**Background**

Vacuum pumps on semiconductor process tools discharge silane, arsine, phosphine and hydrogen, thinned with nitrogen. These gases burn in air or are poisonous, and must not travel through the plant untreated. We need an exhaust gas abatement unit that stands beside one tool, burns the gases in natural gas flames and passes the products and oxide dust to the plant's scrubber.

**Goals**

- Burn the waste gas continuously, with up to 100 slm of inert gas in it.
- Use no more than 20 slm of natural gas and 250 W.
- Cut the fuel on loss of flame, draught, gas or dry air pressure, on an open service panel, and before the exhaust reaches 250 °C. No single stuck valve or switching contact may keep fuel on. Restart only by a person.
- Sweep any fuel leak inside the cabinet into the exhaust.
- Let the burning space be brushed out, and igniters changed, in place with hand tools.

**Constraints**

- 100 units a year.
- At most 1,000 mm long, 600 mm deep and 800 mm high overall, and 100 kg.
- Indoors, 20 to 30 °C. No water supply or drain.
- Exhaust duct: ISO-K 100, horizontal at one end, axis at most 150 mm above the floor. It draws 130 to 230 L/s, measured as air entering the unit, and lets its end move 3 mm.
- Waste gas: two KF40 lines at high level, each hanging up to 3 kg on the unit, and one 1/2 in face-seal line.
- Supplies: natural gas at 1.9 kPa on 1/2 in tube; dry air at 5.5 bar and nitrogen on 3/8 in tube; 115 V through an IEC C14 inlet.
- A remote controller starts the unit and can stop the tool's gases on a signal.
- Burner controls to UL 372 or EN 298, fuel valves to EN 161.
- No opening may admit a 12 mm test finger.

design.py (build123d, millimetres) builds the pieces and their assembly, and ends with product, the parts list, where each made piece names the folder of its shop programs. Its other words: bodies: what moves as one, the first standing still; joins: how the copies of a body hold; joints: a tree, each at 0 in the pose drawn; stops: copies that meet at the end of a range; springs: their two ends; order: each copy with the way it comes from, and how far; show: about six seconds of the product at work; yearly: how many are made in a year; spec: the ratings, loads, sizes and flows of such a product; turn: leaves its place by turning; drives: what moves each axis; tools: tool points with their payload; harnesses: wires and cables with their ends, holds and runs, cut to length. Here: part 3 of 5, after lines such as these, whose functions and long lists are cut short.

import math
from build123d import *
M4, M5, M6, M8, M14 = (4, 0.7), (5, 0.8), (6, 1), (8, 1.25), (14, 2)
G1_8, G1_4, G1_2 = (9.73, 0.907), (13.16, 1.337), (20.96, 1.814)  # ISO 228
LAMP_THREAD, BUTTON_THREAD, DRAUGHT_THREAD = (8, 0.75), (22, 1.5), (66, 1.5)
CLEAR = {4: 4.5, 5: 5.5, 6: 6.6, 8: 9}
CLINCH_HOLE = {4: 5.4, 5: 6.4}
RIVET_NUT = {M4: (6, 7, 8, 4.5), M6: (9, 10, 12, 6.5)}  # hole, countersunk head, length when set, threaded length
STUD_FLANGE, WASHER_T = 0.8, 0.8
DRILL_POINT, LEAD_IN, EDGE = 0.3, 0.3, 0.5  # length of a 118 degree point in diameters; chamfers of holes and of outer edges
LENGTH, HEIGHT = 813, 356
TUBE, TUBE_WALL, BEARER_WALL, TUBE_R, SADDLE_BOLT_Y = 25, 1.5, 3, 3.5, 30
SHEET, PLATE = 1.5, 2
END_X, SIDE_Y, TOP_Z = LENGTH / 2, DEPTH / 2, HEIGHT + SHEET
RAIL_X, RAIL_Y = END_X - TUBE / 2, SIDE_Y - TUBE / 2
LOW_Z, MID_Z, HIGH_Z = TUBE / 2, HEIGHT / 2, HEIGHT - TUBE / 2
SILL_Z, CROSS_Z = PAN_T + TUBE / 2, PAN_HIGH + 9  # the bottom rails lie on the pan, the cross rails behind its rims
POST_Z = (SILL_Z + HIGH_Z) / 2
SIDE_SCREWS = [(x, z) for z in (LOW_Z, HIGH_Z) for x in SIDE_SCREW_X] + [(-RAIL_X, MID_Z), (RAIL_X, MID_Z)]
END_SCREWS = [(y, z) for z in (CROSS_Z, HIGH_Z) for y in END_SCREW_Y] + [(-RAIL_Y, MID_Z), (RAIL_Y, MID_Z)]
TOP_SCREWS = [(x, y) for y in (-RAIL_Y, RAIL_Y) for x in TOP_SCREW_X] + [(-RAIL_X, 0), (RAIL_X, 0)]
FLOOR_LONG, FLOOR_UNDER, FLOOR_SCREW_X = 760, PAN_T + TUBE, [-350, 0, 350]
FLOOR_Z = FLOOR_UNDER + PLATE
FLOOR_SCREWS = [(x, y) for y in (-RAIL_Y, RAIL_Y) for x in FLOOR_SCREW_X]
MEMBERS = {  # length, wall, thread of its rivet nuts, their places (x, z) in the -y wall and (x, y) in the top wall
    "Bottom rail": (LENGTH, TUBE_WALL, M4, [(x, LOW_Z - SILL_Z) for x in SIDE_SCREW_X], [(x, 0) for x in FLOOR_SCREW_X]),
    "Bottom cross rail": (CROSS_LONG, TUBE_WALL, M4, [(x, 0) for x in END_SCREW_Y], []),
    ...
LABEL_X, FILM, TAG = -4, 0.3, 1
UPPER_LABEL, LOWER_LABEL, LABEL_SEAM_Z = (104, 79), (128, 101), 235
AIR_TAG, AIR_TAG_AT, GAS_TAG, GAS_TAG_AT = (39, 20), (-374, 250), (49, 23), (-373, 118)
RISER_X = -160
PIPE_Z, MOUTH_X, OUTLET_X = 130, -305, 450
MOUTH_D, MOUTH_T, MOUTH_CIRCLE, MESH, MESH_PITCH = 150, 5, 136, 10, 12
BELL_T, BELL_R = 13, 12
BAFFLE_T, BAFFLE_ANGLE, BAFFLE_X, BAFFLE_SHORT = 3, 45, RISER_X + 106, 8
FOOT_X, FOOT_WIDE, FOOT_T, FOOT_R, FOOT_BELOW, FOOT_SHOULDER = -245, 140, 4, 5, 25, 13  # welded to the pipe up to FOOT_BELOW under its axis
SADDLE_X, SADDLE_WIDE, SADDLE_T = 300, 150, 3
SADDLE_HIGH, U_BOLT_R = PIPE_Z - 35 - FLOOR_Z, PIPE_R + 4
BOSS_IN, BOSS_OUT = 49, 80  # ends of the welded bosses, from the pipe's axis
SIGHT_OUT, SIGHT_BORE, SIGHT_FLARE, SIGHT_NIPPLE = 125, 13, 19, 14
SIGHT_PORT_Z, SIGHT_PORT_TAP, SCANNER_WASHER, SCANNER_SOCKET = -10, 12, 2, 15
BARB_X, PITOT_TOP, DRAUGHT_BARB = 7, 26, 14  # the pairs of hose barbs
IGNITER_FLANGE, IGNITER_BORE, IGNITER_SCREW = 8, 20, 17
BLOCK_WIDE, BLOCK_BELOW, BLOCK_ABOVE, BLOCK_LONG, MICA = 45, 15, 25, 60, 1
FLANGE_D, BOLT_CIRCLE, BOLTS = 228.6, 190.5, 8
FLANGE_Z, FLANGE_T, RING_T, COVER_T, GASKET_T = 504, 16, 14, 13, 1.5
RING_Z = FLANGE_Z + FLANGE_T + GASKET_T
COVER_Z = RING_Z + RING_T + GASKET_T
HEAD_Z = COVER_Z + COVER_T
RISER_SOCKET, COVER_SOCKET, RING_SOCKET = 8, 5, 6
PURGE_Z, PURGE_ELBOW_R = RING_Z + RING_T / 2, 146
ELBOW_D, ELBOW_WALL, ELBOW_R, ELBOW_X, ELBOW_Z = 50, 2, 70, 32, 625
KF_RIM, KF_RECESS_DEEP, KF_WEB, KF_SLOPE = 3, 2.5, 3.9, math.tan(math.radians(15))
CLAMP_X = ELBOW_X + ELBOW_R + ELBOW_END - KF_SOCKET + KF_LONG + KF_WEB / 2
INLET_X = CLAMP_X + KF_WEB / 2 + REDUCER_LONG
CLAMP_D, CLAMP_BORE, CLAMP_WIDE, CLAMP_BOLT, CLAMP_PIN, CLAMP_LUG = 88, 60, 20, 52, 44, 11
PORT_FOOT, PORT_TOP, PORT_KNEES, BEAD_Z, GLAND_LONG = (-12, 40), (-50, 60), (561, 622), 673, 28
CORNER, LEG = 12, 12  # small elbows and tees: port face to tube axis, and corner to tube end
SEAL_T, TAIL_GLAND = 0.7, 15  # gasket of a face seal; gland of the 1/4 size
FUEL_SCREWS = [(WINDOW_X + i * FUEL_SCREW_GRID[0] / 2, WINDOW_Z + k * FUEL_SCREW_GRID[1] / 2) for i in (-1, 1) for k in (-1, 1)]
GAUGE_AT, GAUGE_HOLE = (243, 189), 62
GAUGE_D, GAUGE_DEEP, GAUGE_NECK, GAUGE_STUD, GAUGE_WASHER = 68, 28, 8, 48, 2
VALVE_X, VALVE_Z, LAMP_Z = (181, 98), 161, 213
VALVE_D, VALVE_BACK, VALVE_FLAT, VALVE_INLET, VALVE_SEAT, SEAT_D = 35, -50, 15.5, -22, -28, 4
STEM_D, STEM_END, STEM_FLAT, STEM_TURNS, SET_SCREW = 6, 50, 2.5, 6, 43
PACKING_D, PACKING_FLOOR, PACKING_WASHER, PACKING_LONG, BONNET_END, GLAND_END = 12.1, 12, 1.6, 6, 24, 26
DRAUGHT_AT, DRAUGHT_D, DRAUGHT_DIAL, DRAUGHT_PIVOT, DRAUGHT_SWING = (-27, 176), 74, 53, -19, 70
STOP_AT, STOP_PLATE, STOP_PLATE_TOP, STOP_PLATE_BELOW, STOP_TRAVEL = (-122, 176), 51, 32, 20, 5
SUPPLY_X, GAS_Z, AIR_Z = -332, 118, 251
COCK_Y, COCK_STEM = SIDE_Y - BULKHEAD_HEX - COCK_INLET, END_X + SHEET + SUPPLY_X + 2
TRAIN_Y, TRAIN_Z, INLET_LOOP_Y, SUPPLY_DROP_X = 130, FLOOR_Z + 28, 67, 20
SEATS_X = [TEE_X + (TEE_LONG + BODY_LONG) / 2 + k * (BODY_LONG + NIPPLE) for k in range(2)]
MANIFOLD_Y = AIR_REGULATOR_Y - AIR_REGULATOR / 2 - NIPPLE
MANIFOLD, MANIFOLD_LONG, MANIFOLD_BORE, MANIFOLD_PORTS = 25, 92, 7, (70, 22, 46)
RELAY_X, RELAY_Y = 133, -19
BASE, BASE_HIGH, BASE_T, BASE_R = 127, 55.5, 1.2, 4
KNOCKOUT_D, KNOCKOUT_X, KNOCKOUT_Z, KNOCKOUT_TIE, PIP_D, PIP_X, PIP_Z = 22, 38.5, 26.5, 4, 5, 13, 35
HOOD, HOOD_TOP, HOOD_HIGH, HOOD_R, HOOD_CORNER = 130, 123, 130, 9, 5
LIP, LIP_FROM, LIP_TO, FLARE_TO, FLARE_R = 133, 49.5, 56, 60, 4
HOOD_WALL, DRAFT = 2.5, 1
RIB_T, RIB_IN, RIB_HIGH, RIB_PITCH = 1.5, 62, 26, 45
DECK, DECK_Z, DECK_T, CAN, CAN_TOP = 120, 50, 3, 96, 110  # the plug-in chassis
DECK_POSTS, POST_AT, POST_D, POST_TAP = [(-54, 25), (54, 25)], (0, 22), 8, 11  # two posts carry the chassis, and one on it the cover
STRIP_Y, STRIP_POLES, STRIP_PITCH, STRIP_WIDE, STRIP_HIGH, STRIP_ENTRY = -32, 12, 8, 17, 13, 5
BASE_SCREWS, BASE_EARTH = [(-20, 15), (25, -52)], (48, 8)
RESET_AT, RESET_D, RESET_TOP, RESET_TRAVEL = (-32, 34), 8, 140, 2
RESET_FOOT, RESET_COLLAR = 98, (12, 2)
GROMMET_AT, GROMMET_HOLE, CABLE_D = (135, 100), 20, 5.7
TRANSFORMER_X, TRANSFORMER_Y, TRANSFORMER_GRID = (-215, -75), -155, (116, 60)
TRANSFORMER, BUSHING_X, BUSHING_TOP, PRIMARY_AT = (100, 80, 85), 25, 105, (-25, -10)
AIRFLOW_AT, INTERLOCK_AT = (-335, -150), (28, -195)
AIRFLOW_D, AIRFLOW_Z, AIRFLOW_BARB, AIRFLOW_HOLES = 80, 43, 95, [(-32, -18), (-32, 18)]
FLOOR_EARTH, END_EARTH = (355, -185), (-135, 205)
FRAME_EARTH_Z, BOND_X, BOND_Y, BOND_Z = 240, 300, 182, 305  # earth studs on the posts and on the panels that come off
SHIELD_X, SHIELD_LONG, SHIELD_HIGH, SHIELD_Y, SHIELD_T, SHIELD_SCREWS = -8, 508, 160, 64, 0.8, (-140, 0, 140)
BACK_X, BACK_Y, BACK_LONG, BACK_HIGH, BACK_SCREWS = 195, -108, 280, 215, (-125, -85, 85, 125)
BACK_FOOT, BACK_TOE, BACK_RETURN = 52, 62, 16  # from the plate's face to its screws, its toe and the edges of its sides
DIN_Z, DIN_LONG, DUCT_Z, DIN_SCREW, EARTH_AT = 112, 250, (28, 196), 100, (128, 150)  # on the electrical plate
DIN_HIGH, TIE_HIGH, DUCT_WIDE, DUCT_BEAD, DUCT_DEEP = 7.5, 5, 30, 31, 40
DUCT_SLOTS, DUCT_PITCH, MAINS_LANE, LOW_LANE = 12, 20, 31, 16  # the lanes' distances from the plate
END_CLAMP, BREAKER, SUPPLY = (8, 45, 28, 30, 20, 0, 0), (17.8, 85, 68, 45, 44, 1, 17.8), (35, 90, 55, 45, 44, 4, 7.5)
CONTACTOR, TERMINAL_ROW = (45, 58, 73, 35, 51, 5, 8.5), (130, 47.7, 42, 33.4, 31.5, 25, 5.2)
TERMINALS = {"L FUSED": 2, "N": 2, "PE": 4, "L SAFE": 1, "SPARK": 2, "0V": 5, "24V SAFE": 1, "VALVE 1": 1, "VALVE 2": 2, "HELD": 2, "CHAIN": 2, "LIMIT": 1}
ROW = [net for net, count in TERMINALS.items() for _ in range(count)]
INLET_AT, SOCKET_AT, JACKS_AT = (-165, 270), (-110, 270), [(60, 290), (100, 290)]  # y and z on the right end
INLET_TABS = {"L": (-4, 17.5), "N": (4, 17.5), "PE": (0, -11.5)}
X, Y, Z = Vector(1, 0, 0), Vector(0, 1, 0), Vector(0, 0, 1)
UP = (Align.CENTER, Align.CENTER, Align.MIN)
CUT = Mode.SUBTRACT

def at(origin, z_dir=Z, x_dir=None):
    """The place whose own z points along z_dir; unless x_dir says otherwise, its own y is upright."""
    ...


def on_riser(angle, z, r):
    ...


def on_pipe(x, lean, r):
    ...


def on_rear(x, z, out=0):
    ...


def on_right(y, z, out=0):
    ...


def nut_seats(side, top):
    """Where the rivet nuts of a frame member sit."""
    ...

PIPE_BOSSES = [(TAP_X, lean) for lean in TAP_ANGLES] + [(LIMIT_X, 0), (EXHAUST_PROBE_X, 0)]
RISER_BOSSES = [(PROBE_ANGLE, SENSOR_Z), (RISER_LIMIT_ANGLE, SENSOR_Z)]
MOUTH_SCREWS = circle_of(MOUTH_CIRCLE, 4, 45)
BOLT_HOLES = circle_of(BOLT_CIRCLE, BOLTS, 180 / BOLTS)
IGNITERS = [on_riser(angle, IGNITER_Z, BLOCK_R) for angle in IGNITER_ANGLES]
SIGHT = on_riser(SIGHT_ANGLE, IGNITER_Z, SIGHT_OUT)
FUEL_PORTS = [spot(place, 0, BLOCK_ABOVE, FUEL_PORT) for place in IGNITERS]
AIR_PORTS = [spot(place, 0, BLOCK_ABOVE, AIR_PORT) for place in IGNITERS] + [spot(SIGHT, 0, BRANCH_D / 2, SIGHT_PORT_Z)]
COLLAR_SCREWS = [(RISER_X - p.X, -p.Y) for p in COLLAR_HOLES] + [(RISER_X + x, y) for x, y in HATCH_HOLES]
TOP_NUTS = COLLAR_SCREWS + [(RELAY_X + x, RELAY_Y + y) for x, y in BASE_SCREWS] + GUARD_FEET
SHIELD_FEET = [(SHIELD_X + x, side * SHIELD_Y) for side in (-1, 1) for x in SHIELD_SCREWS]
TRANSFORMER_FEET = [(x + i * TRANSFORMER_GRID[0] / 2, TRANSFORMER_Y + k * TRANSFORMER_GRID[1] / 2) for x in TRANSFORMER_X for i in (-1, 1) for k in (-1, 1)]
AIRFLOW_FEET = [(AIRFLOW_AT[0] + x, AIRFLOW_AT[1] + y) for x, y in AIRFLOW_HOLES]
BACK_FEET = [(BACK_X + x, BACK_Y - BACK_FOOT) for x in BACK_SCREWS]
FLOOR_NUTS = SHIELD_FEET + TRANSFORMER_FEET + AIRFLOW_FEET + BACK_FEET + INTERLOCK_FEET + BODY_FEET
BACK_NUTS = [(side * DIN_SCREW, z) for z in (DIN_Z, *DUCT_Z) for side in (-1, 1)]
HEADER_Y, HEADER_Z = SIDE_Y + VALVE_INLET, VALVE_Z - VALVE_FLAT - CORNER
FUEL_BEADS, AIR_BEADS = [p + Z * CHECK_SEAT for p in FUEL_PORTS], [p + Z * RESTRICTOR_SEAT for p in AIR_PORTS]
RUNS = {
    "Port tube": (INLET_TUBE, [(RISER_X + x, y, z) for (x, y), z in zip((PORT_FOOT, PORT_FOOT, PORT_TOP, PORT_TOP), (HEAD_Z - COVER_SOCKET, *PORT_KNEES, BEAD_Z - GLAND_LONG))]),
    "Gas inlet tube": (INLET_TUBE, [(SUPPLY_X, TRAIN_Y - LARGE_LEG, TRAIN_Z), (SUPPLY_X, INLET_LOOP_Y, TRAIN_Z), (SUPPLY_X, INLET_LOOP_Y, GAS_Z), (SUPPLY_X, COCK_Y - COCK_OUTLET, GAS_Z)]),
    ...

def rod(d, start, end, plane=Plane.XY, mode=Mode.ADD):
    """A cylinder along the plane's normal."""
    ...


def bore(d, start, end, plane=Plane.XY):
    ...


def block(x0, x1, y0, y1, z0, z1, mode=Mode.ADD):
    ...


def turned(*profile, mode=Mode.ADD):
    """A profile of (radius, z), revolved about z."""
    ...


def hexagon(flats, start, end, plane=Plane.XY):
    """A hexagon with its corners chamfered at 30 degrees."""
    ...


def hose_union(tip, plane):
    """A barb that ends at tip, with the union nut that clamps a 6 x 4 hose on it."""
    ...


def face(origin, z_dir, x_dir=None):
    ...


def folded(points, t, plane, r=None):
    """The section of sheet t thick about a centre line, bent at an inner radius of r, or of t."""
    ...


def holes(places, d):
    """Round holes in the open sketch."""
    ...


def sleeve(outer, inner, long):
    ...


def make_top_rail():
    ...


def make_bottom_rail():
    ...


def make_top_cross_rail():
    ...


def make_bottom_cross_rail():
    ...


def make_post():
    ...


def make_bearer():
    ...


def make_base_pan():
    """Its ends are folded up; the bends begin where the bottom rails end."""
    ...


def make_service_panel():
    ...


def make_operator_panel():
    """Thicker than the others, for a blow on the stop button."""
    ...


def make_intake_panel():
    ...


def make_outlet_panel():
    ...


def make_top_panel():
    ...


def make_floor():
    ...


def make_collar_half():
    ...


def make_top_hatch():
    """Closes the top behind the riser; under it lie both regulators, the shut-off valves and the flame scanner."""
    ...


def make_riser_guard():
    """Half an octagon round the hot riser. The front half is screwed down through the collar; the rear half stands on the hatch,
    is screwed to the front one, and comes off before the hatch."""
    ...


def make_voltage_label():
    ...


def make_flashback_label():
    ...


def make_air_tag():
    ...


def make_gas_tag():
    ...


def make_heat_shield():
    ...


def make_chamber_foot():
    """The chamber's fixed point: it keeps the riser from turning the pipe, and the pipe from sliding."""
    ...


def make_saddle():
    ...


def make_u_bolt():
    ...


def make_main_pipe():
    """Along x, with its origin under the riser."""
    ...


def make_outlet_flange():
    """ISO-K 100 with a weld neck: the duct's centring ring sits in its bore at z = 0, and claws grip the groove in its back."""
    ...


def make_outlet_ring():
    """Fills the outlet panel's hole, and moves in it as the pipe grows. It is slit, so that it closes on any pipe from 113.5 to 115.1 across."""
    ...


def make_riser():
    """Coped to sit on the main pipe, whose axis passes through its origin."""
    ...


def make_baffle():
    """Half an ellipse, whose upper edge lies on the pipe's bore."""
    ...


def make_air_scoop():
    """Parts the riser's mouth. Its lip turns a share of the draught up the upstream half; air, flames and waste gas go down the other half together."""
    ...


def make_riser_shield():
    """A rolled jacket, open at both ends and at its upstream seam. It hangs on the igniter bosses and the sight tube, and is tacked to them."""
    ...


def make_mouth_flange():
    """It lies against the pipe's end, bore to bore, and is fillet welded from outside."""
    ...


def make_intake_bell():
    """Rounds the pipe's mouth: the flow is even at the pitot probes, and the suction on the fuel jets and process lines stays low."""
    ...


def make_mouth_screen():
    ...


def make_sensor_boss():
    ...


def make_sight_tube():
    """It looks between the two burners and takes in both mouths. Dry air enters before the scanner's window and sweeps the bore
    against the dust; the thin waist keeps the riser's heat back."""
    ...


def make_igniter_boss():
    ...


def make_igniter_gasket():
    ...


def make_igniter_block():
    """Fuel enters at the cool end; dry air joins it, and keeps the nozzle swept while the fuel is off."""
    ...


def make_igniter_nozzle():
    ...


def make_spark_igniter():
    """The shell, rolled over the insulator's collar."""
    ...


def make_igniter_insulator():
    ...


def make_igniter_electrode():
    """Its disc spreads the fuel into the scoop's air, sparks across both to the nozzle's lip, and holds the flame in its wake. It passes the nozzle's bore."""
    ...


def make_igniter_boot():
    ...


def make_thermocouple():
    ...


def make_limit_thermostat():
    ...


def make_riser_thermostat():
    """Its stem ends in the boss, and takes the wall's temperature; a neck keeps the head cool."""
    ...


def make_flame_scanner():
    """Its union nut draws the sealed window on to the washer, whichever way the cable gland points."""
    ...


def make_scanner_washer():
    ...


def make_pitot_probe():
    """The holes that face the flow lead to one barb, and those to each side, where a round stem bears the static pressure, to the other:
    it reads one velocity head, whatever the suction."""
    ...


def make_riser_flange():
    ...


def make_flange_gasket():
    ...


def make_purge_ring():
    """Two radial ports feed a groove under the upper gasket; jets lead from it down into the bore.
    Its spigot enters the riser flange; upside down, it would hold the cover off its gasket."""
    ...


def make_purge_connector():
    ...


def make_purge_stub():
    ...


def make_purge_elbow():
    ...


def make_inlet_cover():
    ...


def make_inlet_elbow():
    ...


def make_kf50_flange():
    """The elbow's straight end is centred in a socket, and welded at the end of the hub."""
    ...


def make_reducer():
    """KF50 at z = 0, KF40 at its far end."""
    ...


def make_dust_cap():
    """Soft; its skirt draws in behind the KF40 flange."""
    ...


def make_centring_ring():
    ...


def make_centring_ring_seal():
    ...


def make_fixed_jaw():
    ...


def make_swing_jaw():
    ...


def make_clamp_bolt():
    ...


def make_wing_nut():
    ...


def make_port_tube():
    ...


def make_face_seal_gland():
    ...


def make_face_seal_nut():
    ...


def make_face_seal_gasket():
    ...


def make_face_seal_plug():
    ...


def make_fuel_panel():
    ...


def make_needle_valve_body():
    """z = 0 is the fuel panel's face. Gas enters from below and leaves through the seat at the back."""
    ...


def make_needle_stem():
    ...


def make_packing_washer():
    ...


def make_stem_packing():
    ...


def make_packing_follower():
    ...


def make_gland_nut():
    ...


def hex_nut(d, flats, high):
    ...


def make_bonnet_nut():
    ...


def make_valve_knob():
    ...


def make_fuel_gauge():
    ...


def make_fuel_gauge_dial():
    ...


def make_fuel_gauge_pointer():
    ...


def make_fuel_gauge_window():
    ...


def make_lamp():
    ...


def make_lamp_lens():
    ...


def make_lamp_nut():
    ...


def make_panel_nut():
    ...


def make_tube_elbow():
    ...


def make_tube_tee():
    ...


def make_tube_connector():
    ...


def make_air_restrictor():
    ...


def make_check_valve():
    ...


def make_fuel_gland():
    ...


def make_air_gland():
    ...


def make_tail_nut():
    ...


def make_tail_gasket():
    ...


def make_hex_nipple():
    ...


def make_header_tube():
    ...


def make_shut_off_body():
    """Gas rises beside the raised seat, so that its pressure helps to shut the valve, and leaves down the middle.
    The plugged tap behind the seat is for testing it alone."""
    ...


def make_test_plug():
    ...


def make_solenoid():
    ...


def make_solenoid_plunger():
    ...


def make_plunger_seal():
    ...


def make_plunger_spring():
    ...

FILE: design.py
def hood(inset=0):
    """The relay cover's body, or its hollow: tapered walls that flare out to a lip round the base."""
    drafted = LIP - 2 * (LIP_TO - LIP_FROM) * math.tan(math.radians(DRAFT))
    sections = [(LIP_FROM, LIP, HOOD_CORNER), (LIP_TO, drafted, HOOD_CORNER), (FLARE_TO, HOOD, HOOD_CORNER), (HOOD_HIGH - inset, HOOD_TOP, HOOD_R + 1)]
    with BuildPart() as body:
        for z, wide, r in sections:
            with BuildSketch(Plane.XY.offset(z)):
                RectangleRounded(wide - 2 * inset, wide - 2 * inset, r - inset)
        loft(ruled=True)
        fillet(body.edges().group_by(Axis.Z)[-1], HOOD_R - inset)
        for z in (LIP_TO, FLARE_TO):
            fillet(body.edges().filter_by_position(Axis.Z, z - 0.01, z + 0.01), FLARE_R)
    return body.part


def make_relay_cover():
    """Twelve ribs stand on the rim of the base, and one screw holds it down on the chassis."""
    with BuildPart() as cover:
        add(hood())
        add(hood(HOOD_WALL), mode=CUT)
        with BuildSketch(Plane.XY.offset(BASE_HIGH)):
            with PolarLocations(RIB_IN, 4), GridLocations(1, RIB_PITCH, 1, 3):
                Rectangle(HOOD_WALL, RIB_T, align=(Align.MIN, Align.CENTER))
        extrude(amount=RIB_HIGH, taper=-DRAFT / 2)
        add(hood(), mode=Mode.INTERSECT)
        bore(CLEAR[4], BASE_HIGH, HOOD_HIGH, face((*POST_AT, 0), Z))
        bore(RESET_D + 1, BASE_HIGH, HOOD_HIGH, face((*RESET_AT, 0), Z))
    return cover.part


def make_relay_chassis():
    """The sealed relay. Its blades meet the base's terminals as it is screwed down on the two posts."""
    roof, button = HOOD_HIGH - HOOD_WALL, face((*RESET_AT, RESET_FOOT), Z)
    with BuildPart() as chassis:
        with BuildSketch(Plane.XY.offset(DECK_Z)):
            RectangleRounded(DECK, DECK, BASE_R)
            holes(DECK_POSTS, CLEAR[4])
        extrude(amount=DECK_T)
        with BuildSketch(Plane.XY.offset(DECK_Z)):
            RectangleRounded(CAN, CAN, BASE_R)
        extrude(amount=CAN_TOP - DECK_Z)
        with Locations((0, STRIP_Y, BASE_T + STRIP_HIGH)), GridLocations(STRIP_PITCH, 1, STRIP_POLES, 1):
            Box(5, 3, DECK_Z - BASE_T - STRIP_HIGH, align=UP)
        rod(POST_D, CAN_TOP, roof, face((*POST_AT, 0), Z))
        bore(M4[0], roof - POST_TAP, roof, face((*POST_AT, 0), Z))
        bore(RESET_D + 0.2, 0, CAN_TOP - RESET_FOOT, button)
        bore(RESET_COLLAR[0] + 0.4, -RESET_TRAVEL, RESET_COLLAR[1], button)
    return chassis.part


def make_reset_button():
    """Its collar is captive in the chassis."""
    with BuildPart() as button:
        rod(RESET_D, 0, RESET_TOP - RESET_FOOT)
        chamfer(button.edges().group_by(Axis.Z)[-1], EDGE)
        rod(RESET_COLLAR[0], 0, RESET_COLLAR[1])
    return button.part


def screw_terminals(poles, origin=(0, 0, 0)):
    """A row along x, with two sunk screws to a pole."""
    with Locations(origin), GridLocations(STRIP_PITCH, 1, poles, 1):
        Box(STRIP_PITCH - 1, STRIP_WIDE, STRIP_HIGH, align=UP)
        with Locations((0, -4.2, STRIP_HIGH), (0, 4.2, STRIP_HIGH)):
            Cylinder(2.2, 6, mode=CUT)


def make_terminal_strip():
    with BuildPart() as strip:
        Box(STRIP_POLES * STRIP_PITCH, 10, 4, align=UP)
        screw_terminals(STRIP_POLES)
    return strip.part


def make_cable_clamp():
    """A two-screw connector for a 1/2 in knockout, drawn down on its cable's jacket."""
    top = CABLE_D / 2 + 3
    with BuildPart() as clamp:
        rod(G1_2[0], -8, 0)
        rod(25, 0, 5)
        block(-13, 13, -8, top, 5, 14)
        for side in (-1, 1):
            rod(3.5, top - 19, top, face((side * 9.5, 0, 10), Y))
            rod(6.5, top, top + 2.5, face((side * 9.5, 0, 10), Y))
        bore(15, -8, 4)
        bore(CABLE_D, 4, 14)
    return clamp.part


def make_cable_clamp_nut():
    return hex_nut(G1_2[0], 26, 4)


def make_grommet():
    r = GROMMET_HOLE / 2
    with BuildPart() as grommet:
        turned((r - 2.5, 1.5), (r - 2, 2), (r + 1.5, 2), (r + 2.5, 1), (r + 2.5, 0), (r, 0), (r, -SHEET), (r + 0.8, -SHEET), (r - 1, -SHEET - 3), (r - 2.5, -SHEET - 3))
    return grommet.part


# Electrics


def make_ignition_transformer():
    with BuildPart() as transformer:
        Box(*TRANSFORMER, align=UP)
        fillet(transformer.edges().filter_by(Axis.Z), 5)
        with BuildSketch():
            RectangleRounded(130, TRANSFORMER[1], 4)
            with GridLocations(*TRANSFORMER_GRID, 2, 2):
                Circle(2.5, mode=CUT)
        extrude(amount=PLATE)
        rod(20, TRANSFORMER[2], BUSHING_TOP, face((BUSHING_X, 0, 0), Z))  # high-voltage bushing
        screw_terminals(3, (*PRIMARY_AT, TRANSFORMER[2]))
    return transformer.part


def make_airflow_switch():
    with BuildPart() as switch:
        rod(AIRFLOW_D, -20, 18, face((0, 0, AIRFLOW_Z), X))
        fillet(switch.edges().filter_by(GeomType.CIRCLE), 6)
        block(-22, -20, -26, 26, 0, AIRFLOW_Z + 20)
        block(-40, -20, -26, 26, 0, PLATE)
        block(18, 34, -18, 18, AIRFLOW_Z - 15, AIRFLOW_Z + 15)  # terminal box
        for side in (-1, 1):
            hose_union(AIRFLOW_BARB - AIRFLOW_Z, face((side * BARB_X, 0, AIRFLOW_Z), Z))
        for place in AIRFLOW_HOLES:
            bore(CLEAR[4], 0, PLATE, face((*place, 0), Z))
    return switch.part


def make_interlock_switch():
    with BuildPart() as switch:
        block(-15.5, 15.5, -24, 40, 0, 30)
        fillet(switch.edges().filter_by(Axis.Z), 2)
        bore(8.2, 8, 24, face((0, 0, 12.5), -Y))
        for x in (-10, 10):
            bore(4.3, 0, 30, face((x, 0, 0), Z))
    return switch.part


def make_interlock_plunger():
    with BuildPart() as plunger:
        rod(8, 10, SIDE_Y + INTERLOCK_AT[1], face((0, 0, 12.5), -Y))
    return plunger.part


def make_electrical_plate():
    """Its foot is folded forward; its sides are folded back and stand on the floor, against a screwdriver's push."""
    wall, flat = BACK_LONG / 2 - PLATE / 2, BACK_LONG / 2 - 2 * PLATE
    with BuildPart() as plate:
        extrude(folded([(-wall, BACK_RETURN), (-wall, PLATE / 2), (wall, PLATE / 2), (wall, BACK_RETURN)], PLATE, Plane.XY), amount=BACK_HIGH, dir=Z)
        block(-BACK_LONG, BACK_LONG, 0, 2 * PLATE, 0, 3 * PLATE, CUT)  # corner reliefs
        extrude(folded([(-BACK_TOE, PLATE / 2), (PLATE / 2, PLATE / 2), (PLATE / 2, BACK_HIGH)], PLATE, Plane.YZ), amount=flat, both=True)
        for x in BACK_SCREWS:
            bore(CLEAR[4], 0, PLATE, face((x, -BACK_FOOT, 0), Z))
        for x, z in BACK_NUTS:
            bore(CLINCH_HOLE[4], 0, PLATE, face((x, 0, z), Y))
    return plate.part


def make_din_rail():  # EN 60715, 35 x 7.5
    with BuildPart() as rail:
        block(-DIN_LONG / 2, DIN_LONG / 2, -13.5, 13.5, 0, DIN_HIGH)
        block(-DIN_LONG / 2, DIN_LONG / 2, -17.5, 17.5, DIN_HIGH - 1, DIN_HIGH)
        block(-DIN_LONG / 2, DIN_LONG / 2, -12.5, 12.5, 1, DIN_HIGH, CUT)
        for side in (-1, 1):
            bore(CLEAR[4], 0, 1, face((side * DIN_SCREW, 0, 0), Z))
    return rail.part


def make_wire_duct():
    with BuildPart() as duct:
        Box(DIN_LONG, DUCT_WIDE, DUCT_DEEP, align=UP)
        block(-DIN_LONG / 2, DIN_LONG / 2, -DUCT_BEAD / 2, DUCT_BEAD / 2, DUCT_DEEP - 2, DUCT_DEEP)
        block(-DIN_LONG, DIN_LONG, 1.5 - DUCT_WIDE / 2, DUCT_WIDE / 2 - 1.5, 1, DUCT_DEEP, CUT)
        with Locations((0, 0, 10)), GridLocations(DUCT_PITCH, 1, DUCT_SLOTS, 1):
            Box(10, DUCT_BEAD, DUCT_DEEP, align=UP, mode=CUT)
        for side in (-1, 1):
            bore(CLEAR[4], 0, 1, face((side * DIN_SCREW, 0, 0), Z))
    return duct.part


def make_duct_cover():
    bead, outer = DUCT_BEAD / 2, DUCT_BEAD / 2 + 1.2
    with BuildPart() as cover:
        with BuildSketch(Plane.YZ):
            Polygon((0, 0), (bead, 0), (bead, -2), (DUCT_WIDE / 2, -2), (bead + 0.2, -4.5), (outer, -4.5), (outer, 1.2), (0, 1.2), align=None)
            mirror(about=Plane.YZ)
        extrude(amount=DIN_LONG / 2, both=True)
    return cover.part


def entries(wide, high, deep, nose, shoulder, poles, pitch):
    """The wire entries along the upper face of a rail device."""
    return [Vector(pitch * (k - (poles - 1) / 2), high / 2, DIN_HIGH + shoulder / 2) for k in range(poles)]


def rail_device(wide, high, deep, nose, shoulder, poles, pitch):
    """Clips over the lips of a 35 mm rail whose base lies on z = 0."""
    with BuildPart() as device:
        block(-wide / 2, wide / 2, -high / 2, high / 2, 2, DIN_HIGH + shoulder)
        block(-wide / 2, wide / 2, -nose / 2, nose / 2, 2, DIN_HIGH + deep)
        block(-wide, wide, -16, 16, 2, DIN_HIGH, CUT)
        block(-wide, wide, -17.5, 17.5, DIN_HIGH - 1, DIN_HIGH, CUT)
        for p in entries(wide, high, deep, nose, shoulder, poles, pitch):
            with Locations(p, (p.X, -p.Y, p.Z)):
                Box(3.4, 16, 5, mode=CUT)
            with Locations(*[(p.X, side * (p.Y - 4), DIN_HIGH + shoulder) for side in (-1, 1)]):
                Cylinder(1.9, 10, mode=CUT)
    return device.part


def make_circuit_breaker():
    return rail_device(*BREAKER)


def make_power_supply():
    return rail_device(*SUPPLY)


def make_contactor():
    return rail_device(*CONTACTOR)


def make_terminal_row():
    poles, front, pitch = entries(*TERMINAL_ROW), DIN_HIGH + TERMINAL_ROW[2], TERMINAL_ROW[-1]
    with BuildPart() as row:
        add(rail_device(*TERMINAL_ROW))
        for net, count in TERMINALS.items():
            if count > 1:
                first = poles[ROW.index(net)].X
                block(first - 2, first + (count - 1) * pitch + 2, -1.5, 1.5, front, front + 1)  # plug-in bridge
    return row.part


def make_end_clamp():
    return rail_device(*END_CLAMP)


def make_tie_mount():
    with BuildPart() as mount:
        Box(19, 19, 2, align=UP)
        Box(9, 8, TIE_HIGH, align=UP)
        block(-2, 2, -5, 5, 2, 3.6, CUT)
    return mount.part


def make_mains_inlet():  # IEC 60320 C14
    with BuildPart() as inlet:
        with BuildSketch():
            RectangleRounded(31, 51.5, 2)
        extrude(amount=3)
        with BuildSketch():
            RectangleRounded(27.1, 47.1, 2.3)
        extrude(amount=-24)
        with BuildSketch(Plane.XY.offset(3)):
            with Locations((0, -13.5)):
                Polygon((-12.3, -8.3), (12.3, -8.3), (12.3, 3.3), (7.3, 8.3), (-7.3, 8.3), (-12.3, 3.3), align=None)
        extrude(amount=-16.5, mode=CUT)
        with Locations((-7, -15.5, -14), (7, -15.5, -14), (0, -11.5, -14)):
            Box(2, 4, 15.5, align=UP)
        with Locations(*[(x, y, -32) for x, y in INLET_TABS.values()]):
            Box(0.8, 4.8, 8, align=UP)
        block(-9.6, 9.6, 7.5, 20.5, -6, 3, CUT)  # the rocker's well
        block(-12, 12, -3.7, 4.3, 2.5, 3, CUT)  # fuse drawer
        for side in (-1, 1):
            with BuildSketch(Plane.XZ):
                Polygon((side * 13.25, -SHEET - 0.1), (side * 14.5, -SHEET - 0.1), (side * 13.25, -SHEET - 7), align=None)  # snap
            extrude(amount=4, both=True)
    return inlet.part


def make_mains_rocker():
    with BuildPart() as rocker:
        with BuildSketch(Plane.XZ):
            Polygon((-8.8, 3.2), (-8.2, -3), (8.2, -3), (8.8, 3.2), (0, 1.8), align=None, rotation=9)
        extrude(amount=6.4, both=True)
    return rocker.part


def panel_socket(front):
    with BuildPart() as socket:
        rod(28, 0, 3)
        rod(BUTTON_THREAD[0], -20, front)
    return socket.part


def make_controller_socket():
    with BuildPart() as socket:
        add(panel_socket(14))
        bore(18, 4, 14)
        with Locations((0, 0, 4)), PolarLocations(5.5, 7):
            Cylinder(0.75, 8, align=UP)
    return socket.part


def make_thermocouple_jack():
    with BuildPart() as jack:
        add(panel_socket(4))
        for x, d in ((-5.5, 4), (5.5, 4.8)):
            bore(d, -10, 4, face((x, 0, 0), Z))
    return jack.part


# Fasteners


def pan_screw(size, long, head, high, slotted=False):
    with BuildPart() as screw:
        rod(head, 0, high)
        fillet(screw.edges().group_by(Axis.Z)[-1], high * 0.55)
        rod(size[0], -long, 0)
        chamfer(screw.edges().group_by(Axis.Z)[0], size[1] * 0.6)
        with Locations((0, 0, high)):
            if slotted:
                Box(head, size[0] * 0.28, high, mode=CUT)
            else:
                Box(size[0], size[0] * 0.22, high, mode=CUT)
                Box(size[0] * 0.22, size[0], high, mode=CUT)
    return screw.part


def cap_screw(size, long, head, key):
    with BuildPart() as screw:
        rod(head, 0, size[0])
        rod(size[0], -long, 0)
        with BuildSketch(Plane.XY.offset(size[0])):
            RegularPolygon(key / 2, 6, major_radius=False)
        extrude(amount=-0.55 * size[0], mode=CUT)
    return screw.part


def hex_bolt(size, long, flats, high):
    with BuildPart() as bolt:
        rod(size[0], -long, 0)
        chamfer(bolt.edges().group_by(Axis.Z)[0], 0.6)
        hexagon(flats, 0, high)
    return bolt.part

def clinch_nut(size, d):
    with BuildPart() as nut:
        rod(d, 0, 2)
        rod(CLINCH_HOLE[size[0]], -0.9, 0)
        bore(size[0], -0.9, 2)
    return nut.part


def rivet_nut(size, wall):
    hole, head, long, threaded = RIVET_NUT[size]
    body, fold, neck = hole / 2, 0.675 * hole, 0.6 * size[0]
    with BuildPart() as nut:
        turned((neck, 0), (head / 2, 0), (body, body - head / 2), (body, -wall), (fold, -wall), (fold, -wall - 1.2), (body, -wall - 1.2), (body, -long), (size[0] / 2, -long), (size[0] / 2, threaded - long), (neck, threaded - long))
    return nut.part


def stud(size, long, flange=0):
    with BuildPart() as part:
        rod(size[0], 0, long)
        chamfer(part.edges().group_by(Axis.Z)[-1], size[1] * 0.6)
        if flange:
            rod(flange, 0, STUD_FLANGE)
    return part.part


def make_panel_screw():
    return pan_screw(M4, 10, 7, 2.6, slotted=True)


def make_mounting_screw():
    return pan_screw(M4, 8, 8, 3.1)


def make_screen_screw():
    return pan_screw(M4, 20, 8, 3.1)


def make_fuel_panel_screw():
    return pan_screw(M5, 8, 9.5, 3.7)


def make_igniter_screw():
    return cap_screw(M5, 70, 8.5, 4)


def make_interlock_screw():
    return cap_screw(M4, 35, 7, 3)


def make_knob_set_screw():
    with BuildPart() as screw:
        rod(M4[0], -5, 0)
        with BuildSketch():
            RegularPolygon(1, 6, major_radius=False)
        extrude(amount=-2, mode=CUT)
    return screw.part


def make_flange_bolt():
    return hex_bolt(M14, 60, 21, 8.8)


def make_flange_nut():
    return hex_nut(M14[0], 21, 12.8)


def make_saddle_bolt():
    return hex_bolt(M6, 20, 10, 4)


def make_u_bolt_nut():
    """Run up snug and no more: the pipe grows 1.6 through the saddle as it warms."""
    return hex_nut(M8[0], 13, 8)


def make_stud_nut():
    return hex_nut(M4[0], 7, 3.2)


def make_bracket_nut():
    with BuildPart() as nut:
        turned((0, 0), (5, 0), (5, 0.9), (3.3, 1.6), (0, 1.6))
        hexagon(7, 0.5, 4.5)
        bore(M4[0], 0, 4.5)
    return nut.part


def make_lock_washer():
    return sleeve(8, 4.3, WASHER_T)


def make_clinch_nut():
    return clinch_nut(M4, 7.9)


def make_fuel_panel_nut():
    return clinch_nut(M5, 8.7)


def make_rivet_nut():
    return rivet_nut(M4, TUBE_WALL)


def make_bearer_nut():
    return rivet_nut(M6, BEARER_WALL)


def make_weld_stud():
    return stud(M4, 10, 5.5)


def make_earth_stud():
    return stud(M4, 12, 5.5)


def make_post_stud():
    return stud(M4, 10)


# Places

SIDES = [Rot(0, 0, 0), Rot(0, 0, 180)]
ENDS = [Rot(0, 0, -90), Rot(0, 0, 90)]
FLIP = Rot(180, 0, 0)
FRONT, REAR, LEFT, RIGHT = at((0, -SIDE_Y, 0), -Y), on_rear(0, 0), at((-END_X, 0, 0), -X), on_right(0, 0)
FRAME = {
    "Bottom rail": [turn * Pos(0, -RAIL_Y, SILL_Z) for turn in SIDES],
    "Bottom cross rail": [turn * Pos(0, -RAIL_X, CROSS_Z) for turn in ENDS],
    "Post": [at((i * RAIL_X, k * RAIL_Y, POST_Z), X * i if i == k else Y * k, Z) for i in (-1, 1) for k in (-1, 1)],
    "Top rail": [turn * Pos(0, -RAIL_Y, HIGH_Z) for turn in SIDES],
    "Top cross rail": [turn * Pos(0, -RAIL_X, HIGH_Z) for turn in ENDS],
    "Bearer": [Pos(x, 0, SILL_Z) * ENDS[0] for x in (FOOT_X, SADDLE_X)],
}
RIVETED = {size: [(f"{name}-{k}", place * seat) for name, places in FRAME.items() if MEMBERS[name][2] == size for k, place in enumerate(places, 1) for seat in nut_seats(*MEMBERS[name][3:])] for size in RIVET_NUT}
FOOT, SADDLE = Pos(FOOT_X, 0, FLOOR_Z), Pos(SADDLE_X, 0, FLOOR_Z) * SIDES[1]
MOUTH = at((MOUTH_X, 0, PIPE_Z), -X)
SENSOR_SEATS = [on_pipe(x, lean, BOSS_OUT) for x, lean in PIPE_BOSSES] + [on_riser(angle, z, BOSS_OUT) for angle, z in RISER_BOSSES]
SCANNER = SIGHT * Pos(0, 0, SIGHT_NIPPLE + SCANNER_WASHER - SCANNER_SOCKET)
BOOTS = [place * Pos(0, 0, BLOCK_LONG) * Rot(0, 0, turn) for place, turn in zip(IGNITERS, (-75, -90))]  # the first is turned aside, so that its lead hangs in a loop
BOLT_PLACES = [Pos(RISER_X + p.X, p.Y, 0) for p in BOLT_HOLES]
CLAMPS = [at((RISER_X + side * CLAMP_X, 0, ELBOW_Z), X * side, Z) for side in (1, -1)]
WING_NUTS = [place * at((CLAMP_BOLT, -CLAMP_LUG, 0), -Y, X) for place in CLAMPS]
BEAD = Pos(RISER_X + PORT_TOP[0], PORT_TOP[1], BEAD_Z)
GUARD = Pos(RISER_X, 0, TOP_Z + SHEET)
GAUGE = on_rear(*GAUGE_AT, -PLATE)
GAUGE_STUDS = [GAUGE * Pos(0, side * GAUGE_STUD, 0) * FLIP for side in (-1, 1)]
VALVES = [on_rear(x, VALVE_Z) for x in VALVE_X]
LAMPS = [on_rear(x, LAMP_Z) for x in VALVE_X]
DRAUGHT, STOP = on_rear(*DRAUGHT_AT, PLATE), on_rear(*STOP_AT, PLATE + TAG)
COCK = at((SUPPLY_X, COCK_Y, GAS_Z), -X, -Y)
SHUT_OFFS = [Pos(x, TRAIN_Y, FLOOR_Z) for x in SEATS_X]
RELAY = Pos(RELAY_X, RELAY_Y, TOP_Z)
RESET = RELAY * Pos(*RESET_AT, RESET_FOOT)
RELAY_EARTH = RELAY * Pos(*BASE_EARTH, BASE_T)
CABLE_ENTRIES = [RELAY * at((side * KNOCKOUT_X, BASE / 2, KNOCKOUT_Z), Y) for side in (1, -1)]
TRANSFORMERS = [Pos(x, TRANSFORMER_Y, FLOOR_Z) for x in TRANSFORMER_X]
BACK = at((BACK_X, BACK_Y, FLOOR_Z), -Y)
EARTHS = {  # the stud on each
    "Electrical plate-1": BACK * Pos(*EARTH_AT, 0),
    "Mouth flange-1": at((MOUTH_X + MOUTH_T, -MOUTH_CIRCLE / 2, PIPE_Z), X),
    "Floor-1": Pos(*FLOOR_EARTH, FLOOR_Z),
    "Outlet panel-1": at((END_X, *END_EARTH), -X),
    "Post-3": at((END_X - TUBE, -RAIL_Y, FRAME_EARTH_Z), -X),
    "Post-1": at((TUBE - END_X, -RAIL_Y, FRAME_EARTH_Z), X),
    "Post-4": at((END_X - TUBE, RAIL_Y, FRAME_EARTH_Z), -X),
    "Service panel-1": at((-BOND_X, -SIDE_Y, BOND_Z), Y),
    "Intake panel-1": at((-END_X, -BOND_Y, BOND_Z), X),
    "Operator panel-1": at((BOND_X, SIDE_Y, BOND_Z), -Y),
    "Fuel panel-1": at((BOND_X, SIDE_Y - PLATE, FRAME_EARTH_Z), -Y),
    "Top panel-1": at((BOND_X, BOND_Y, HEIGHT), -Z),
}
EARTH_SEATS = [place * Pos(0, 0, STUD_FLANGE) for place in EARTHS.values()] + [RELAY_EARTH]
RAIL_ROW = [END_CLAMP, BREAKER, SUPPLY, CONTACTOR, TERMINAL_ROW, END_CLAMP]
RAIL_WIDTHS = [device[0] for device in RAIL_ROW]
ON_RAIL = [BACK * Pos(sum(RAIL_WIDTHS[:k]) + (wide - sum(RAIL_WIDTHS)) / 2, DIN_Z, 0) for k, wide in enumerate(RAIL_WIDTHS)]
TIES = [  # the bundle runs along each one's own x
    *[at((x, y, FLOOR_Z), Z, along) for x, y, along in ((20, -98, X), (-85, -98, X), (-250, -98, X), (-345, -50, Y), (-345, 50, Y), (-200, -45, Y), (-200, 85, Y), (-165, 185, X), (0, 185, X))],
    at((60, SIDE_Y - PLATE, 195), -Y, Z),
    *[at((x, SIDE_Y, 305), -Y, X) for x in (-190, -60, 70)],
    *[at((x, SIDE_Y - TUBE, HIGH_Z), -Y, X) for x in (30, 150, 270)],
    *[at((x, y, HEIGHT), -Z, Y) for x, y in ((165, -50), (165, 20), (RELAY_X, -50))],
    *[place * at((BUSHING_X, TRANSFORMER[1] / 2, 70), Y, X) for place in TRANSFORMERS],
    at((END_X - TUBE, SOCKET_AT[0], HIGH_Z), -X, Y),
]
AIRFLOW, AIR_SWITCH = Pos(*AIRFLOW_AT, FLOOR_Z), at((SUPPLY_X, MANIFOLD_Y - MANIFOLD_LONG, AIR_Z), -Y)
MAINS = on_right(*INLET_AT, SHEET)


def start_of(run):
    return Pos(RUNS[run][1][0])


if __name__ == "__main__":
    top_rail, bottom_rail, post, bearer = make_top_rail(), make_bottom_rail(), make_post(), make_bearer()
    top_cross_rail, bottom_cross_rail = make_top_cross_rail(), make_bottom_cross_rail()
    panel_screw, mounting_screw, nut_in_sheet = make_panel_screw(), make_mounting_screw(), make_clinch_nut()
    frame_nut, bearer_nut = make_rivet_nut(), make_bearer_nut()
    heat_shield, saddle_bolt = make_heat_shield(), make_saddle_bolt()
    u_bolt_nut, sensor_boss, pitot_probe, thermocouple = make_u_bolt_nut(), make_sensor_boss(), make_pitot_probe(), make_thermocouple()
    igniter_boss, igniter_gasket, igniter_block, igniter_nozzle = make_igniter_boss(), make_igniter_gasket(), make_igniter_block(), make_igniter_nozzle()
    spark_igniter, insulator, electrode = make_spark_igniter(), make_igniter_insulator(), make_igniter_electrode()
    boot, igniter_screw = make_igniter_boot(), make_igniter_screw()
    check_valve, restrictor, connector = make_check_valve(), make_air_restrictor(), make_tube_connector()
    fuel_gland, air_gland, tail_nut, tail_gasket = make_fuel_gland(), make_air_gland(), make_tail_nut(), make_tail_gasket()
    flange_gasket, flange_bolt, flange_nut = make_flange_gasket(), make_flange_bolt(), make_flange_nut()
    inlet_elbow, kf50_flange, reducer, dust_cap = make_inlet_elbow(), make_kf50_flange(), make_reducer(), make_dust_cap()
    centring_ring, centring_seal = make_centring_ring(), make_centring_ring_seal()
    fixed_jaw, swing_jaw, clamp_bolt, wing_nut = make_fixed_jaw(), make_swing_jaw(), make_clamp_bolt(), make_wing_nut()
    valve_body, stem, washer, packing, follower = make_needle_valve_body(), make_needle_stem(), make_packing_washer(), make_stem_packing(), make_packing_follower()
    gland_nut, bonnet_nut, knob, set_screw = make_gland_nut(), make_bonnet_nut(), make_valve_knob(), make_knob_set_screw()
    tube_tee, tube_elbow, fuel_panel_screw, fuel_panel_nut = make_tube_tee(), make_tube_elbow(), make_fuel_panel_screw(), make_fuel_panel_nut()
    lamp, lamp_lens, lamp_nut, panel_nut, jack = make_lamp(), make_lamp_lens(), make_lamp_nut(), make_panel_nut(), make_thermocouple_jack()
    earth_stud, lock_washer = make_earth_stud(), make_lock_washer()
    weld_stud, bracket_nut, stud_nut = make_weld_stud(), make_bracket_nut(), make_stud_nut()
    shut_off_body, solenoid, plunger, plunger_seal = make_shut_off_body(), make_solenoid(), make_solenoid_plunger(), make_plunger_seal()
    plunger_spring, test_plug, interlock_screw = make_plunger_spring(), make_test_plug(), make_interlock_screw()
    screen_screw, nipple, grommet = make_screen_screw(), make_hex_nipple(), make_grommet()
    cable_clamp, cable_clamp_nut = make_cable_clamp(), make_cable_clamp_nut()
    duct, duct_cover = make_wire_duct(), make_duct_cover()
    transformer, tie_mount, end_clamp = make_ignition_transformer(), make_tie_mount(), make_end_clamp()
    riser_guard = make_riser_guard()

    assembly = Compound(children=[
        Pos(0, 0, 0) * make_base_pan(),  # Base pan-1
        *[place * bottom_rail for place in FRAME["Bottom rail"]],  # Bottom rail
        *[place * bottom_cross_rail for place in FRAME["Bottom cross rail"]],  # Bottom cross rail
        *[place * bearer for place in FRAME["Bearer"]],  # Bearer
        *[place * post for place in FRAME["Post"]],  # Post
        *[place * top_rail for place in FRAME["Top rail"]],  # Top rail
        *[place * top_cross_rail for place in FRAME["Top cross rail"]],  # Top cross rail
        *[place * frame_nut for _, place in RIVETED[M4]],  # Rivet nut
        *[place * bearer_nut for _, place in RIVETED[M6]],  # Bearer nut
        Pos(0, 0, FLOOR_UNDER) * make_floor(),  # Floor-1
        FRONT * make_service_panel(),  # Service panel-1
        REAR * make_operator_panel(),  # Operator panel-1
        LEFT * make_intake_panel(),  # Intake panel-1
        RIGHT * make_outlet_panel(),  # Outlet panel-1
        Pos(0, 0, HEIGHT) * make_top_panel(),  # Top panel-1
        *[side * Pos(x, z, t) * panel_screw for side, t in ((FRONT, SHEET), (REAR, PLATE)) for x, z in SIDE_SCREWS],  # Panel screw
        *[end * Pos(y, z, SHEET) * panel_screw for end in (LEFT, RIGHT) for y, z in END_SCREWS],  # Panel screw
        *[Pos(x, y, TOP_Z) * panel_screw for x, y in TOP_SCREWS],  # Panel screw
        *[Pos(x, y, FLOOR_Z) * panel_screw for x, y in FLOOR_SCREWS],  # Panel screw
        RELAY * Pos(*POST_AT, HOOD_HIGH) * panel_screw,  # Panel screw
        Pos(RISER_X, 0, TOP_Z) * SIDES[1] * make_collar_half(),  # Collar half-1
        Pos(RISER_X, 0, TOP_Z) * make_top_hatch(),  # Top hatch-1
        FRONT * Pos(LABEL_X, LABEL_SEAM_Z + UPPER_LABEL[1] / 2, SHEET) * make_voltage_label(),  # Voltage label-1
        FRONT * Pos(LABEL_X, LABEL_SEAM_Z - LOWER_LABEL[1] / 2, SHEET) * make_flashback_label(),  # Flashback label-1
        on_rear(*AIR_TAG_AT, PLATE) * make_air_tag(),  # Air tag-1
        on_rear(*GAS_TAG_AT, PLATE) * make_gas_tag(),  # Gas tag-1
        *[Pos(x, y, FLOOR_UNDER) * FLIP * nut_in_sheet for x, y in FLOOR_NUTS],  # Clinch nut
        *[Pos(x, y, HEIGHT) * FLIP * nut_in_sheet for x, y in TOP_NUTS],  # Clinch nut
        *[BACK * Pos(x, z, -PLATE) * FLIP * nut_in_sheet for x, z in BACK_NUTS],  # Clinch nut
        *[Pos(x, y, TOP_Z + SHEET) * mounting_screw for x, y in COLLAR_SCREWS],  # Mounting screw
        *[Pos(x, y, FLOOR_Z + SHIELD_T) * mounting_screw for x, y in SHIELD_FEET],  # Mounting screw
        *[Pos(x, y, FLOOR_Z + PLATE) * mounting_screw for x, y in TRANSFORMER_FEET + AIRFLOW_FEET + BACK_FEET],  # Mounting screw
        *[BACK * Pos(x, z, 1) * mounting_screw for x, z in BACK_NUTS],  # Mounting screw
        *[Pos(SHIELD_X, 0, FLOOR_Z) * turn * Pos(0, SHIELD_Y, 0) * heat_shield for turn in SIDES],  # Heat shield
        FOOT * make_chamber_foot(),  # Chamber foot-1
        SADDLE * make_saddle(),  # Saddle-1
        *[place * Pos(0, side * SADDLE_BOLT_Y, t) * saddle_bolt for place, t in ((FOOT, FOOT_T), (SADDLE, SADDLE_T)) for side in (-1, 1)],  # Saddle bolt
        Pos(SADDLE_X, 0, PIPE_Z) * make_u_bolt(),  # U bolt-1
        *[SADDLE * Pos(0, side * U_BOLT_R, SADDLE_HIGH - SADDLE_T) * FLIP * u_bolt_nut for side in (-1, 1)],  # U bolt nut
        Pos(RISER_X, 0, PIPE_Z) * make_main_pipe(),  # Main pipe-1
        at((OUTLET_X, 0, PIPE_Z), -X) * make_outlet_flange(),  # Outlet flange-1
        on_right(0, PIPE_Z, SHEET - MOUTH_T) * make_outlet_ring(),  # Outlet ring-1
        Pos(RISER_X, 0, PIPE_Z) * make_riser(),  # Riser-1
        Pos(BAFFLE_X, 0, PIPE_Z) * Rot(0, 0, 180) * Rot(0, -BAFFLE_ANGLE, 0) * make_baffle(),  # Baffle-1
        Pos(RISER_X, 0, PIPE_Z) * make_air_scoop(),  # Air scoop-1
        Pos(RISER_X, 0, 0) * make_riser_shield(),  # Riser shield-1
        MOUTH * Pos(0, 0, -MOUTH_T) * make_mouth_flange(),  # Mouth flange-1
        MOUTH * make_intake_bell(),  # Intake bell-1
        MOUTH * Pos(0, 0, BELL_T) * make_mouth_screen(),  # Mouth screen-1
        *[MOUTH * Pos(p + Z * (BELL_T + SHEET)) * screen_screw for p in MOUTH_SCREWS],  # Screen screw
        *[place * sensor_boss for place in SENSOR_SEATS],  # Sensor boss
        *[place * pitot_probe for place in SENSOR_SEATS[:2]],  # Pitot probe
        SENSOR_SEATS[2] * make_limit_thermostat(),  # Limit thermostat-1
        *[place * thermocouple for place in SENSOR_SEATS[3:5]],  # Thermocouple
        SENSOR_SEATS[5] * make_riser_thermostat(),  # Riser thermostat-1
        SIGHT * make_sight_tube(),  # Sight tube-1
        SIGHT * Pos(0, 0, SIGHT_NIPPLE) * make_scanner_washer(),  # Scanner washer-1
        SCANNER * make_flame_scanner(),  # Flame scanner-1
        *[place * Pos(0, 0, -MICA) * igniter_boss for place in IGNITERS],  # Igniter boss
        *[place * Pos(0, 0, -MICA) * igniter_gasket for place in IGNITERS],  # Igniter gasket
        *[place * igniter_block for place in IGNITERS],  # Igniter block
        *[place * igniter_nozzle for place in IGNITERS],  # Igniter nozzle
        *[place * Pos(0, 0, BLOCK_LONG) * Rot(0, 0, 30) * spark_igniter for place in IGNITERS],  # Spark igniter
        *[place * Pos(0, 0, BLOCK_LONG) * insulator for place in IGNITERS],  # Igniter insulator
        *[place * Pos(0, 0, BLOCK_LONG) * electrode for place in IGNITERS],  # Igniter electrode
        *[place * boot for place in BOOTS],  # Igniter boot
        *[place * Pos(side * IGNITER_SCREW, 0, BLOCK_LONG) * igniter_screw for place in IGNITERS for side in (-1, 1)],  # Igniter screw
        *[Pos(p) * check_valve for p in FUEL_PORTS],  # Check valve
        *[Pos(p) * restrictor for p in AIR_PORTS],  # Air restrictor
        *[Pos(p) * tail_gasket for p in FUEL_BEADS + AIR_BEADS],  # Tail gasket
        *[Pos(p + Z * SEAL_T) * fuel_gland for p in FUEL_BEADS],  # Fuel gland
        *[Pos(p + Z * SEAL_T) * air_gland for p in AIR_BEADS],  # Air gland
        *[Pos(p + Z * SEAL_T) * tail_nut for p in FUEL_BEADS + AIR_BEADS],  # Tail nut
        Pos(RISER_X, 0, FLANGE_Z) * make_riser_flange(),  # Riser flange-1
        *[Pos(RISER_X, 0, z - GASKET_T) * flange_gasket for z in (RING_Z, COVER_Z)],  # Flange gasket
        Pos(RISER_X, 0, RING_Z) * make_purge_ring(),  # Purge ring-1
        on_riser(180, PURGE_Z, FLANGE_D / 2) * make_purge_connector(),  # Purge connector-1
        on_riser(0, PURGE_Z, FLANGE_D / 2 - RING_SOCKET) * make_purge_stub(),  # Purge stub-1
        at((RISER_X + PURGE_ELBOW_R, 0, PURGE_Z), -X, -Y) * make_purge_elbow(),  # Purge elbow-1
        Pos(RISER_X, 0, COVER_Z) * make_inlet_cover(),  # Inlet cover-1
        *[place * Pos(0, 0, HEAD_Z) * flange_bolt for place in BOLT_PLACES],  # Flange bolt
        *[place * Pos(0, 0, FLANGE_Z) * FLIP * flange_nut for place in BOLT_PLACES],  # Flange nut
        *[Pos(RISER_X, 0, HEAD_Z - COVER_SOCKET) * turn * Pos(ELBOW_X, 0, 0) * inlet_elbow for turn in SIDES],  # Inlet elbow
        *[place * Pos(0, 0, -KF_WEB / 2) * FLIP * kf50_flange for place in CLAMPS],  # KF50 flange
        *[place * centring_ring for place in CLAMPS],  # Centring ring
        *[place * centring_seal for place in CLAMPS],  # Centring ring seal
        *[place * Pos(0, 0, KF_WEB / 2) * reducer for place in CLAMPS],  # Reducer
        *[place * Pos(0, 0, INLET_X - CLAMP_X) * dust_cap for place in CLAMPS],  # Dust cap
        *[place * fixed_jaw for place in CLAMPS],  # Fixed jaw
        *[place * swing_jaw for place in CLAMPS],  # Swing jaw
        *[place * clamp_bolt for place in CLAMPS],  # Clamp bolt
        *[place * wing_nut for place in WING_NUTS],  # Wing nut
        start_of("Port tube") * make_port_tube(),  # Port tube-1
        BEAD * FLIP * make_face_seal_gland(),  # Face seal gland-1
        BEAD * FLIP * make_face_seal_nut(),  # Face seal nut-1
        BEAD * make_face_seal_gasket(),  # Face seal gasket-1
        BEAD * Pos(0, 0, SEAL_T) * make_face_seal_plug(),  # Face seal plug-1
        REAR * make_fuel_panel(),  # Fuel panel-1
        *[on_rear(x, z, -PLATE) * FLIP * fuel_panel_nut for x, z in FUEL_SCREWS],  # Fuel panel nut
        *[on_rear(x, z, PLATE) * fuel_panel_screw for x, z in FUEL_SCREWS],  # Fuel panel screw
        *[place * valve_body for place in VALVES],  # Needle valve body
        *[place * stem for place in VALVES],  # Needle stem
        *[place * Pos(0, 0, PACKING_FLOOR) * washer for place in VALVES],  # Packing washer
        *[place * Pos(0, 0, PACKING_FLOOR + PACKING_WASHER) * packing for place in VALVES],  # Stem packing
        *[place * Pos(0, 0, PACKING_FLOOR + PACKING_WASHER + PACKING_LONG) * follower for place in VALVES],  # Packing follower
        *[place * Pos(0, 0, GLAND_END) * gland_nut for place in VALVES],  # Gland nut
        *[place * bonnet_nut for place in VALVES],  # Bonnet nut
        *[place * knob for place in VALVES],  # Valve knob
        *[place * at((0, STEM_FLAT + 5, SET_SCREW), Y) * set_screw for place in VALVES],  # Knob set screw
        *[at((x, HEADER_Y, VALVE_Z - VALVE_FLAT), -Z, X) * tube_tee for x in VALVE_X],  # Tube tee
        *[at((x, SIDE_Y + VALVE_BACK, VALVE_Z), -Y, Z) * tube_elbow for x in VALVE_X],  # Tube elbow
        at((VALVE_X[1] + LEG, HEADER_Y, HEADER_Z), X) * make_header_tube(),  # Header tube-1
        GAUGE * make_fuel_gauge(),  # Fuel gauge-1
        GAUGE * Pos(0, 0, -7) * make_fuel_gauge_dial(),  # Fuel gauge dial-1
        GAUGE * Pos(0, 0, -6) * make_fuel_gauge_pointer(),  # Fuel gauge pointer-1
        GAUGE * make_fuel_gauge_window(),  # Fuel gauge window-1
